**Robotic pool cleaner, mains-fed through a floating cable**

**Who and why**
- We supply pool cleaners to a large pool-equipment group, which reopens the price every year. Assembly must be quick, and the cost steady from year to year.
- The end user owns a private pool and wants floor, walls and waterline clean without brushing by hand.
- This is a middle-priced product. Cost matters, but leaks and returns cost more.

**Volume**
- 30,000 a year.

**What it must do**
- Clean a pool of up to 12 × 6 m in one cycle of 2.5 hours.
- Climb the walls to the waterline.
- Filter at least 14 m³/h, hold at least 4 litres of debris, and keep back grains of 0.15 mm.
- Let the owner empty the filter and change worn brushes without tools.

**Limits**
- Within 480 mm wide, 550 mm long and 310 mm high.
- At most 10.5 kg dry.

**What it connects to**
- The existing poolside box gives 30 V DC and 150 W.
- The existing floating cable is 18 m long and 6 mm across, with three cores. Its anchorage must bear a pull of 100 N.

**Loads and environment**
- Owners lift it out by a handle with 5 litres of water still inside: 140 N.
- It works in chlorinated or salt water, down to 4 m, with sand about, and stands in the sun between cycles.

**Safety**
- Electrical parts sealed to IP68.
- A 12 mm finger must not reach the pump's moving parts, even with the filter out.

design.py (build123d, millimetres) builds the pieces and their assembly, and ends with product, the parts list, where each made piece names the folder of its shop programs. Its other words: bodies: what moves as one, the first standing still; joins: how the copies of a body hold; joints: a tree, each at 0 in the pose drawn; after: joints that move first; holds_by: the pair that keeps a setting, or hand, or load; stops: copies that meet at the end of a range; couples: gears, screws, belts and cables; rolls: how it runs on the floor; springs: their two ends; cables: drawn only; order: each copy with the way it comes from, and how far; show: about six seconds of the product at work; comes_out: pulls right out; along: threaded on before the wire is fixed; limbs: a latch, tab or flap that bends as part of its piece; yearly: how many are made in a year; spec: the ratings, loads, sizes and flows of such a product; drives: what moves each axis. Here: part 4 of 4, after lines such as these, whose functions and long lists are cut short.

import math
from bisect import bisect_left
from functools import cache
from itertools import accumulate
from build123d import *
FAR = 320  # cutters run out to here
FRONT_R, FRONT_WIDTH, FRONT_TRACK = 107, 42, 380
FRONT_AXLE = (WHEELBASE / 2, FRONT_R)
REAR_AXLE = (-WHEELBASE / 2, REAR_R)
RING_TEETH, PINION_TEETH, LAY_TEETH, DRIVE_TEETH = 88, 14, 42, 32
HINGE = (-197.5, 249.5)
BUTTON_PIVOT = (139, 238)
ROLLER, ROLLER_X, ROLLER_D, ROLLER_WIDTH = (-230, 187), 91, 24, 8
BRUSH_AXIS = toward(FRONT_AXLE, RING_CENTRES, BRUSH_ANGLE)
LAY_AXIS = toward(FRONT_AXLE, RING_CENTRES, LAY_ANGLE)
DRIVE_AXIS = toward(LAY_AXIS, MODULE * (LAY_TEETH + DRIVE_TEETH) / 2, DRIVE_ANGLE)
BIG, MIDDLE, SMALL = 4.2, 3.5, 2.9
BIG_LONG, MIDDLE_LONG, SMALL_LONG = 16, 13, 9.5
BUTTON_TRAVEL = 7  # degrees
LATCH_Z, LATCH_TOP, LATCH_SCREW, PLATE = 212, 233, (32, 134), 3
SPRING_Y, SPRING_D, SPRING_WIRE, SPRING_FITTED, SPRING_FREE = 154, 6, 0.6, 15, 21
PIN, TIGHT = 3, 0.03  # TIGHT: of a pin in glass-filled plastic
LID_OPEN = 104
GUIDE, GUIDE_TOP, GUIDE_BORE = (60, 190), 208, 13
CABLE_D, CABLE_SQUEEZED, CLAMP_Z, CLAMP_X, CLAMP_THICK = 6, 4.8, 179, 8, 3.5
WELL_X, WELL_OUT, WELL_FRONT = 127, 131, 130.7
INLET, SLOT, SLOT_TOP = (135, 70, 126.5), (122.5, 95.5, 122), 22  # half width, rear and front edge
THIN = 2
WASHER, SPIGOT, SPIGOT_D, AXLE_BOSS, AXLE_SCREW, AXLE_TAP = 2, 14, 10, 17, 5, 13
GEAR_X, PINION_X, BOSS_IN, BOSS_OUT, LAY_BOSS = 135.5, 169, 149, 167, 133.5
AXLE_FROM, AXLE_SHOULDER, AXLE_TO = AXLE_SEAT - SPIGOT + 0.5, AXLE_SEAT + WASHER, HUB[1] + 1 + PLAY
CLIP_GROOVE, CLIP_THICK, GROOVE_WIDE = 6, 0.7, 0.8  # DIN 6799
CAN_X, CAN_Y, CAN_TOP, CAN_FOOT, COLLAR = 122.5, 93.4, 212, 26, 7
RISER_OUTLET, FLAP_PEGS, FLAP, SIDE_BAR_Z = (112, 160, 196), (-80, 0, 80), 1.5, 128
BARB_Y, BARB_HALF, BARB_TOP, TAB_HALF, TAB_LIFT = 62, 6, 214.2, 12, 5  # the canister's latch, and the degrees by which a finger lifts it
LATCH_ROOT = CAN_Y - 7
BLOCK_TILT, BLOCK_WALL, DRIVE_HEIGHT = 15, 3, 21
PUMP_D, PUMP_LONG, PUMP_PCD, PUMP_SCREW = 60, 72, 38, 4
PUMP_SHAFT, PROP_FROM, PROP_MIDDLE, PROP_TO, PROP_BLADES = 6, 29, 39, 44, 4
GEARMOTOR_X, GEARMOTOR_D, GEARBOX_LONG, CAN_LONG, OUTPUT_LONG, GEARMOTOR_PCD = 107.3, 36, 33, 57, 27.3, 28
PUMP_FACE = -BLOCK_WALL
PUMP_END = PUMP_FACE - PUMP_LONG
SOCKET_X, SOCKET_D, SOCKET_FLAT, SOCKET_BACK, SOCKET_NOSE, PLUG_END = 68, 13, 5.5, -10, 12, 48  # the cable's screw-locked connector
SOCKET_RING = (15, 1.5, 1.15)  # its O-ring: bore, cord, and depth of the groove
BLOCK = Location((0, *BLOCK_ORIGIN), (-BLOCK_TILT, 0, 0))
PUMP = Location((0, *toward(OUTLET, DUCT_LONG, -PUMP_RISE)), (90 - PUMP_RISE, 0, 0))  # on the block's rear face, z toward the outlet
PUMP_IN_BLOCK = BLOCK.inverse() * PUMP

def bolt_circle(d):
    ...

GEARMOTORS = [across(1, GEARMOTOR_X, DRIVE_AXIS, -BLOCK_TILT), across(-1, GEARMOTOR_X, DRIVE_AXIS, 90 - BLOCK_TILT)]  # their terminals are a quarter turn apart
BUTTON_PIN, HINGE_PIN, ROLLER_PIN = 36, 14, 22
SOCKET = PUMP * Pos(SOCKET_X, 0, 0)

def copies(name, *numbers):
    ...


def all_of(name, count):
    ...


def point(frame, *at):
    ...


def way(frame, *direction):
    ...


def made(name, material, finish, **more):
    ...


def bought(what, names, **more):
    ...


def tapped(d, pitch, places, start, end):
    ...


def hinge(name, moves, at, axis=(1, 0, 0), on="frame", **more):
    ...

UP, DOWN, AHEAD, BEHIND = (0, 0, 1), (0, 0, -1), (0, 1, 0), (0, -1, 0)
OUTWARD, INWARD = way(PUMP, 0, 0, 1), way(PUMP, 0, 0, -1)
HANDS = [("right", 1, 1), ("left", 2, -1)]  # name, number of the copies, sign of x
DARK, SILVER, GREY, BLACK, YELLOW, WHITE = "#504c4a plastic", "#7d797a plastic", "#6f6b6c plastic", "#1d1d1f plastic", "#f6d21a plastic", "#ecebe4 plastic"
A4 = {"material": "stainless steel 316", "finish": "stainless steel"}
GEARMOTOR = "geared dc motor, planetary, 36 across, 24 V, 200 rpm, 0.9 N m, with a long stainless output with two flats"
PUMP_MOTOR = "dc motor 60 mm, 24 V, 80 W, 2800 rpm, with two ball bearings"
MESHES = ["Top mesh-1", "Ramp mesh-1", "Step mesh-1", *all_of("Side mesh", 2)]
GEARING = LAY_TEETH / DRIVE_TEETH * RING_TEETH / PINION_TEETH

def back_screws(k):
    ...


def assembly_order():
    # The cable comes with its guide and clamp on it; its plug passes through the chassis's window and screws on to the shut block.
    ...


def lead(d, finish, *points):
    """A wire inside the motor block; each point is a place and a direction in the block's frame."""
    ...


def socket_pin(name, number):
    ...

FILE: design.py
def cables():
    in_block = lambda frame, *at: tuple((BLOCK.inverse() * frame * Location(at)).position)
    along_pump, beside = way(PUMP_IN_BLOCK, 0, 0, -1), WELL_OUT + 5
    wires = [{"d": CABLE_D, "finish": "black rubber", "through": [["frame", list(at), list(heading)] for at, heading in (
        ((*GUIDE, GUIDE_TOP - 4), DOWN), ((*GUIDE, CLAMP_Z - 8), DOWN), ((82, 183, 147), (0.95, -0.3, 0)), ((114, 173, 147), (0.95, -0.3, 0)), ((beside, 145, 147), BEHIND), ((beside, 120, 148), BEHIND), ((beside, 60, 159), BEHIND),
        ((beside, -120, 160), BEHIND), ((beside, -174, 160), BEHIND), ((114, -196, 158), (-1, 0, -0.1)), ((90, -194, 155), (-1, 0.2, -0.15)), (point(SOCKET, 0, 0, PLUG_END + 1), INWARD), (point(SOCKET, 0, 0, 26), INWARD))]}]
    # Each lead has a loop, so that it is plugged with the base held 60 mm off.
    for k, colour in enumerate(("white", "black", "red")):
        x = 2.2 * (k - 1)
        wires.append(lead(1.8, f"{colour} plastic", (in_block(SOCKET, x, 0, SOCKET_BACK), along_pump), ((72 + x, -66, 40), AHEAD), ((64, -57 + x, 40), (-1, 0, 0)), ((56 - x, -66, 40), BEHIND), ((56 - x, -98, 38), BEHIND), (socket_pin("J1", 2 - k), DOWN)))
    for k, colour in enumerate(("red", "black")):
        tab = in_block(PUMP, 8 - 16 * k, 19, PUMP_END - 6)
        wires.append(lead(1.8, f"{colour} plastic", (tab, along_pump), ((18, -44 + 3 * k, 38), (1, 0, 0)), ((44, -44 + 3 * k, 36), (1, 0, 0)), ((52 + 3 * k, -52, 32), BEHIND), ((44 + 3 * k, -68, 31), (-0.4, -1, 0)), (socket_pin("J2", k), DOWN)))
        right, left = in_block(GEARMOTORS[0], 11.8 * (2 * k - 1), 0, -95), in_block(GEARMOTORS[1], 11.8 * (2 * k - 1), 0, -95)
        wires.append(lead(1.4, f"{colour} plastic", (right, (-1, 0, 0)), ((3 - 4 * k, -19, 22 + 2 * k), BEHIND), ((24, -27 - 2 * k, 28), (1, 0, 0)), ((80, -27 - 2 * k, 28), (1, 0, 0)), ((80, -41, 28 + 2 * k), (-1, 0, 0)), (socket_pin("J3", k), DOWN)))
        wires.append(lead(1.4, f"{colour} plastic", (left, (1, 0, 0)), ((-3, -19, 12 + 19 * k), BEHIND), ((20, -32 - 2 * k, 24), (1, 0, 0)), ((62, -30 - 2 * k, 23), (1, 0, 0)), ((62, -41, 23 + 2 * k), (-1, 0, 0)), (socket_pin("J4", k), DOWN)))
    return wires


bodies = {"frame": []}
joints, couples, drives, joins = [], [], [], []
for hand, k, sign in HANDS:
    for name, at, number, more in (("front", FRONT_AXLE, k, []), ("rear", REAR_AXLE, k + 2, [f"Wheel back-{k}", *back_screws(k)])):
        rim, held = f"{name.capitalize()} wheel-{k}", [f"{name.capitalize()} tyre-{k}", *(f"{piece}-{number}" for piece in ("Inner wheel bush", "Outer wheel bush", "Hub cap"))]
        bodies[f"{hand} {name} wheel"] = [rim, *held, *more]
        joints.append(hinge(f"{hand} {name} wheel", f"{hand} {name} wheel", (sign * FRONT_TRACK / 2, *at), (-1, 0, 0)))
        joins += [[copy, rim, "snap" if "cap" in copy else "press"] for copy in held]
    bodies[f"{hand} drive"] = [f"Drive gear-{k}", f"Gearmotor shaft-{k}"]
    bodies[f"{hand} layshaft"] = [f"Layshaft-{k}", f"Lay gear-{k}", f"Pinion-{k}", f"Clip-{k}"]
    bodies[f"{hand} brush"] = [f"Brush shaft-{k}", f"Brush core-{k}", f"Brush mat-{k}", *copies("Brush cap", k, k + 2), f"Pinion-{k + 2}", f"Clip-{k + 2}", f"Brush clip-{k}"]
    bodies[f"{hand} roller"] = [f"Roller-{k}"]
    joints += [hinge(f"{hand} {name}", f"{hand} {name}", (sign * x, *at), (-1, 0, 0)) for name, x, at in (("layshaft", GEAR_X, LAY_AXIS), ("drive", GEAR_X, DRIVE_AXIS), ("brush", GEAR_X, BRUSH_AXIS), ("roller", ROLLER_X, ROLLER))]
    couples += [{"follows": f"{hand} layshaft", "drive": f"{hand} front wheel", "ratio": RING_TEETH / PINION_TEETH, "between": [f"Pinion-{k}", f"Front wheel-{k}"]},
                {"follows": f"{hand} brush", "drive": f"{hand} front wheel", "ratio": RING_TEETH / PINION_TEETH, "between": [f"Pinion-{k + 2}", f"Front wheel-{k}"]},
                {"follows": f"{hand} drive", "drive": f"{hand} layshaft", "ratio": -LAY_TEETH / DRIVE_TEETH, "between": [f"Drive gear-{k}", f"Lay gear-{k}"]}]
    drives.append({"joint": f"{hand} front wheel", "by": [f"Gearmotor-{k}", f"Gearmotor shaft-{k}"], "rated": round(0.9 * GEARING * 0.85, 1), "peak": round(0.9 * 2 / 1.4 * GEARING * 0.85, 1), "speed": round(200 * 6 / GEARING)})
    plate = f"{hand.capitalize()} side plate-1"
    joins += [[copy, plate, "press"] for copy in (f"Drive bush-{k}", f"Inner plate bush-{k}", *copies("Outer plate bush", k, k + 2))]
    # The brush caps are a push fit: a key turns the core, and the support and the chassis keep them in it
    joins += [[f"Chassis bush-{k}", "Chassis-1", "press"], [f"Float-{k}", "Chassis-1", "press"], [f"Drive seal-{k}", "Motor housing-1", "press"], [f"Roller pin-{k}", f"Tail bracket-{k}", "press"], *([f"{pin}-{k}", "Hinge post-1", "press"] for pin in ("Hinge pin", "Stop pin")),
              *([copy, f"Brush core-{k}", "press"] for copy in copies("Brush cap", k, k + 2)), [f"Clip-{k}", f"Layshaft-{k}", "snap"], *([clip, f"Brush shaft-{k}", "snap"] for clip in (f"Clip-{k + 2}", f"Brush clip-{k}")),
              [f"Brush mat-{k}", f"Brush core-{k}", "snap"]]

product = {
    "name": "Robotic pool cleaner, two-wheel drive",
    "yearly": 30000,
    "pieces": {
        **made("Lid", "ASA", DARK), **made("Shell", "ASA", SILVER), **made("Badge", "ABS", "#1f35b5 plastic"), **made("Button", "acetal (POM)", YELLOW), **made("Catch frame", "acetal (POM)", BLACK),
        **made("Spring", "stainless steel 304", "stainless steel"), **made("Lid liner", "PP-GF30", BLACK), **made("Lid float", "foam", WHITE),
        **made("Hinge post", "PP-GF30", BLACK), **made("Handle", "ABS", BLACK), **made("Handle sole", "PP-GF30", GREY),
        **made("Tail bracket", "ABS", BLACK), **made("Roller", "acetal (POM)", BLACK), **made("Cable guide", "ABS", BLACK), **made("Cable clamp", "PP-GF30", BLACK), **made("Chassis", "ABS", GREY), **made("Right side plate", "ABS", GREY), **made("Left side plate", "ABS", GREY),
        **made("Bottom cover", "ABS", "#29292b plastic"), **made("Inlet frame", "ABS", GREY), **made("Float", "foam", WHITE), **made("Wheel guard", "ABS", BLACK),
        **made("Front wheel", "acetal (POM)", GREY), **made("Rear wheel", "ABS", GREY), **made("Wheel back", "ABS", BLACK), **made("Hub cap", "ABS", GREY), **made("Front tyre", "TPE", "black rubber"), **made("Rear tyre", "TPE", "black rubber"),
        **made("Axle", "stainless steel 316", "stainless steel", threads=tapped(AXLE_SCREW, 0.8, [(0, 0)], AXLE_FROM, AXLE_FROM + AXLE_TAP) + tapped(AXLE_SCREW, 0.8, [(0, 0)], AXLE_TO, AXLE_TO - AXLE_TAP)),
        **made("Layshaft", "stainless steel 316", "stainless steel"), **made("Brush shaft", "stainless steel 316", "stainless steel"),
        **made("Pinion", "acetal (POM)", WHITE), **made("Lay gear", "acetal (POM)", WHITE), **made("Drive gear", "acetal (POM)", WHITE),
        **made("Brush core", "PVC", BLACK), **made("Brush mat", "TPE", YELLOW), **made("Brush cap", "acetal (POM)", BLACK), **made("Brush support", "acetal (POM)", GREY),
        **made("Canister", "PP", BLACK), **made("Riser", "PP", BLACK, set=True), **made("Flap", "rubber EPDM", "black rubber"),
        **{name: entry for mesh in ("Top", "Ramp", "Step", "Side") for name, entry in made(f"{mesh} mesh", "fabric", "white fabric").items()},
        **made("Motor housing", "PBT-GF30", BLACK), **made("Motor base", "PBT-GF30", BLACK),
        **made("Pump shroud", "PP-GF30", BLACK), **made("Duct", "PP", BLACK), **made("Grille", "ABS", SILVER), **made("Propeller", "acetal (POM)", BLACK), **made("Board", "FR4", "green"),
        **bought(f"TAPPING {BIG}x{BIG_LONG}", ("Plate screw", "Cover screw", "Shell screw", "Handle screw", "Sole screw", "Support screw", "Block screw", "Guide screw"), **A4),
        **bought(f"TAPPING {MIDDLE}x{MIDDLE_LONG}", ("Base screw",), **A4),
        **bought(f"TAPPING {SMALL}x{SMALL_LONG}", ("Clamp screw", "Duct screw", "Bracket screw", "Liner screw", "Post screw", "Catch screw", "Board screw", "Back screw"), **A4),
        # These machine screws have a locking patch
        **bought("ISO7045 M5x10", ("Axle screw", "Wheel screw"), **A4), **bought("ISO7045 M3x10", ("Gearmotor screw",), **A4), **bought("ISO7045 M4x10", ("Pump screw",), **A4), **bought("ISO7045 M3x8", ("Propeller screw",), **A4),
        **bought("large washer ISO7093 M5, 15 x 1, A4", ("Axle washer", "Wheel washer"), grams=1.2, **A4), **bought("ISO7089 M10", ("Thrust washer",), **A4),
        **{name: {"bought": f"grooved pin ISO8741 {PIN} x {long}, A4", "grams": round(0.056 * long, 1), **A4}
           for name, long in (("Button pin", BUTTON_PIN), ("Hinge pin", HINGE_PIN), ("Roller pin", ROLLER_PIN), ("Stop pin", HINGE_PIN))},
        **bought("bonded seal for M3, 3.05 x 6.35 x 1.2, A4 ring with a nitrile lip", ("Gearmotor screw seal",), grams=0.15, **A4),
        **bought("bonded seal for M4, 4.1 x 7.26 x 1.2, A4 ring with a nitrile lip", ("Pump screw seal",), grams=0.2, **A4),
        **bought(f"DIN6799 {CLIP_GROOVE}", ("Clip", "Brush clip"), **A4),
        **bought("flanged plain bush 12 x 14 x 9, flange 20, plastic", ("Inner wheel bush", "Outer wheel bush", "Drive bush"), material="acetal (POM)", finish="dark grey plastic", grams=0.8),
        **bought("flanged plain bush 8 x 10 x 5.5, flange 15, plastic", ("Chassis bush", "Inner plate bush", "Outer plate bush"), material="acetal (POM)", finish="dark grey plastic", grams=0.4),
        **bought("rotary shaft seal 8 x 16 x 7, twin lip, nbr", ("Drive seal", "Pump seal"), material="rubber NBR", finish="black rubber", grams=2),
        **bought("O-ring 234 x 3, EPDM", ("Block seal",), material="rubber EPDM", finish="black rubber", grams=6),
        **bought(GEARMOTOR, ("Gearmotor",), material="steel", finish="zinc steel", grams=367, threads=tapped(3, 0.5, bolt_circle(GEARMOTOR_PCD), 0, -7)),
        **bought(GEARMOTOR, ("Gearmotor shaft",), grams=15, **A4),
        **bought(PUMP_MOTOR, ("Pump motor",), material="steel", finish="zinc steel", grams=690, threads=tapped(PUMP_SCREW, 0.7, bolt_circle(PUMP_PCD), PUMP_FACE, PUMP_FACE - 9)),
        **bought(PUMP_MOTOR, ("Pump rotor",), grams=360, threads=tapped(3, 0.5, [(0, 0)], PROP_TO, PROP_TO - 8), **A4),
        **bought("panel connector SP13, three poles, keyed, screw lock, IP68, 13 A", ("Cable socket",), material="PA6", finish="black plastic", grams=5,
                 threads=[{"male": True, "d": SOCKET_D, "pitch": 1, "from": [0, 0, start], "to": [0, 0, end]} for start, end in ((0, SOCKET_BACK), (3, SOCKET_NOSE))]),
        **bought("cable plug SP13 for 6 mm cable, three poles, keyed, screw lock, IP68, 13 A", ("Cable plug",), material="PA6", finish="black plastic", grams=10, threads=tapped(SOCKET_D, 1, [(0, 0)], 4.5, SOCKET_NOSE)),
        **bought("locknut M13 x 1, nylon", ("Socket nut",), material="PA6", finish="black plastic", grams=1, threads=tapped(SOCKET_D, 1, [(0, 0)], -BLOCK_WALL, -BLOCK_WALL - 4)),
        **bought(f"O-ring {SOCKET_RING[0]} x {SOCKET_RING[1]}, EPDM", ("Socket seal",), material="rubber EPDM", finish="black rubber", grams=0.1),
    },
    "bodies": {
        **bodies,
        "propeller": ["Pump rotor-1", "Propeller-1", "Propeller screw-1"],
        "lid": ["Lid-1", "Badge-1", "Lid liner-1", "Lid float-1", "Catch frame-1", "Button pin-1", "Spring-1", *all_of("Liner screw", 4), *all_of("Catch screw", 2)],
        "button": ["Button-1"],
        "canister": ["Canister-1", "Riser-1", "Flap-1", *MESHES],
    },
    "joins": [
        *joins, ["Inlet frame-1", "Chassis-1", "snap"], ["Lid float-1", "Lid liner-1", "press"], ["Badge-1", "Lid-1", "glue"], ["Button pin-1", "Catch frame-1", "press"],
        ["Pump seal-1", "Motor housing-1", "press"], ["Grille-1", "Duct-1", "snap"], ["Riser-1", "Canister-1", "snap"], ["Riser-1", "Flap-1", "stake"], *(["Canister-1", mesh, "overmould"] for mesh in MESHES),
    ],
    "joints": [
        *joints,
        hinge("propeller", "propeller", point(PUMP, 0, 0, 0), OUTWARD),
        hinge("lid", "lid", (0, *HINGE), range=[0, LID_OPEN], after={"button": BUTTON_TRAVEL}, holds_by=["Button-1", "Chassis-1"]),
        hinge("button", "button", (0, *BUTTON_PIVOT), (-1, 0, 0), "lid", range=[0, BUTTON_TRAVEL]),
        {"name": "canister", "type": "slide", "on": "frame", "moves": "canister", "at": [0, 0, CAN_TOP], "axis": list(UP), "range": [0, 220], "comes_out": True, "holds_by": "hand", "after": {"lid": LID_OPEN}},
    ],
    "stops": [
        {"joint": "lid", "at": 0, "between": ["Catch frame-1", "Chassis-1"]}, {"joint": "lid", "at": LID_OPEN, "between": ["Lid liner-1", "Stop pin-1"]},
        {"joint": "button", "at": 0, "between": ["Button-1", "Catch frame-1"]}, {"joint": "button", "at": BUTTON_TRAVEL, "between": ["Button-1", "Catch frame-1"]},
        {"joint": "canister", "at": 0, "between": ["Canister-1", "Chassis-1"]},
    ],
    "couples": couples,
    "drives": [*drives, {"joint": "propeller", "by": ["Pump motor-1", "Pump rotor-1"], "rated": 0.27, "peak": 0.37, "speed": 2800 * 6}],
    "springs": [{"copy": "Spring-1", "from": ["lid", [0, SPRING_Y, LATCH_Z + PLATE]], "to": ["button", [0, SPRING_Y, LATCH_Z + PLATE + SPRING_FITTED]]}],
    "limbs": [{"name": "flap", "of": "Flap-1", "box": [[-FAR, RISER_OUTLET[1] - 5, -1], [FAR, RISER_OUTLET[2] + 1, FLAP + 1]], "at": [0, SLOT[1] - THIN - FLAP, RISER_OUTLET[2] + 1], "axis": [-1, 0, 0], "range": [0, 60]},
              {"name": "latch", "of": "Riser-1", "box": [[-TAB_HALF - 1, BARB_Y - 13, CAN_TOP], [TAB_HALF + 1, LATCH_ROOT, CAN_TOP + 10]], "at": [0, LATCH_ROOT, CAN_TOP + 1], "axis": [-1, 0, 0], "range": [0, TAB_LIFT]}],
    "rolls": {"along": list(AHEAD), "wheels": [[f"{hand} {name} wheel", f"{name.capitalize()} tyre-{k}"] for hand, k, _ in HANDS for name in ("front", "rear")]},
    # Rails: 30 V, 5 A from the poolside box, by the three-core floating cable (plus, minus, data), its plug and the block's socket to J1 and its 6.3 A fuse; 5 V and 3.3 V, 20 mA from the board's regulators.
    # Pump motor, 4.4 A: MOSFET with a freewheel diode and a shunt, J2. Right and left gearmotor, 0.6 A at work, rated 1.4 A, limited to 2 A: one DRV8870 and a shunt each, J3 and J4.
    # At 80% duty, which gives 24 V, they take 4.5 A from the rail. The controller reads all three shunts. It starts the motors in turn, and keeps the sum to 5 A by slowing the pump while the wheels push hard:
    # both at their rating take 2.2 A and leave the pump 2.7 A, both at their limit 3.2 A and leave it 1.7 A. A drive that stays at its limit for a second is reversed, and then stopped as jammed.
    # The data core swings the whole 30 V, because the minus core drops up to 3.5 V: either end pulls it low, and a transistor shifts it to the controller's 3.3 V.
    # The tilt sensor sits on the board. The box's button stops all drives by cutting the 30 V.
    "cables": cables(),
    "order": assembly_order(),
    "show": [
        {"move": {"roll": 300, "propeller": 1440, "flap": 45}, "seconds": 2}, {"move": {"roll": 0, "propeller": 2880}, "seconds": 1.5}, {"move": {"flap": 0, "button": BUTTON_TRAVEL}, "seconds": 0.4},
        {"move": {"lid": LID_OPEN}, "seconds": 1}, {"move": {"canister": 200}, "seconds": 1.1},
    ],
    # The IP number is the motor block's; the rest floods. Liner and shroud shut the well by close fits, which let in some 6% of the flow as clean water.
    "spec": {"size": [430, 480, 270], "grams": 9500, "volts": 30, "watts": 150, "ip": 68,
             "loads": [{"on": "Handle-1", "newtons": 140, "way": list(UP)},  # lifted out of the pool with 5 litres in it
                       {"on": "Cable guide-1", "newtons": 100, "way": list(UP), "at": [*GUIDE, CLAMP_Z]}]},  # the pull that a cord anchorage must bear
}
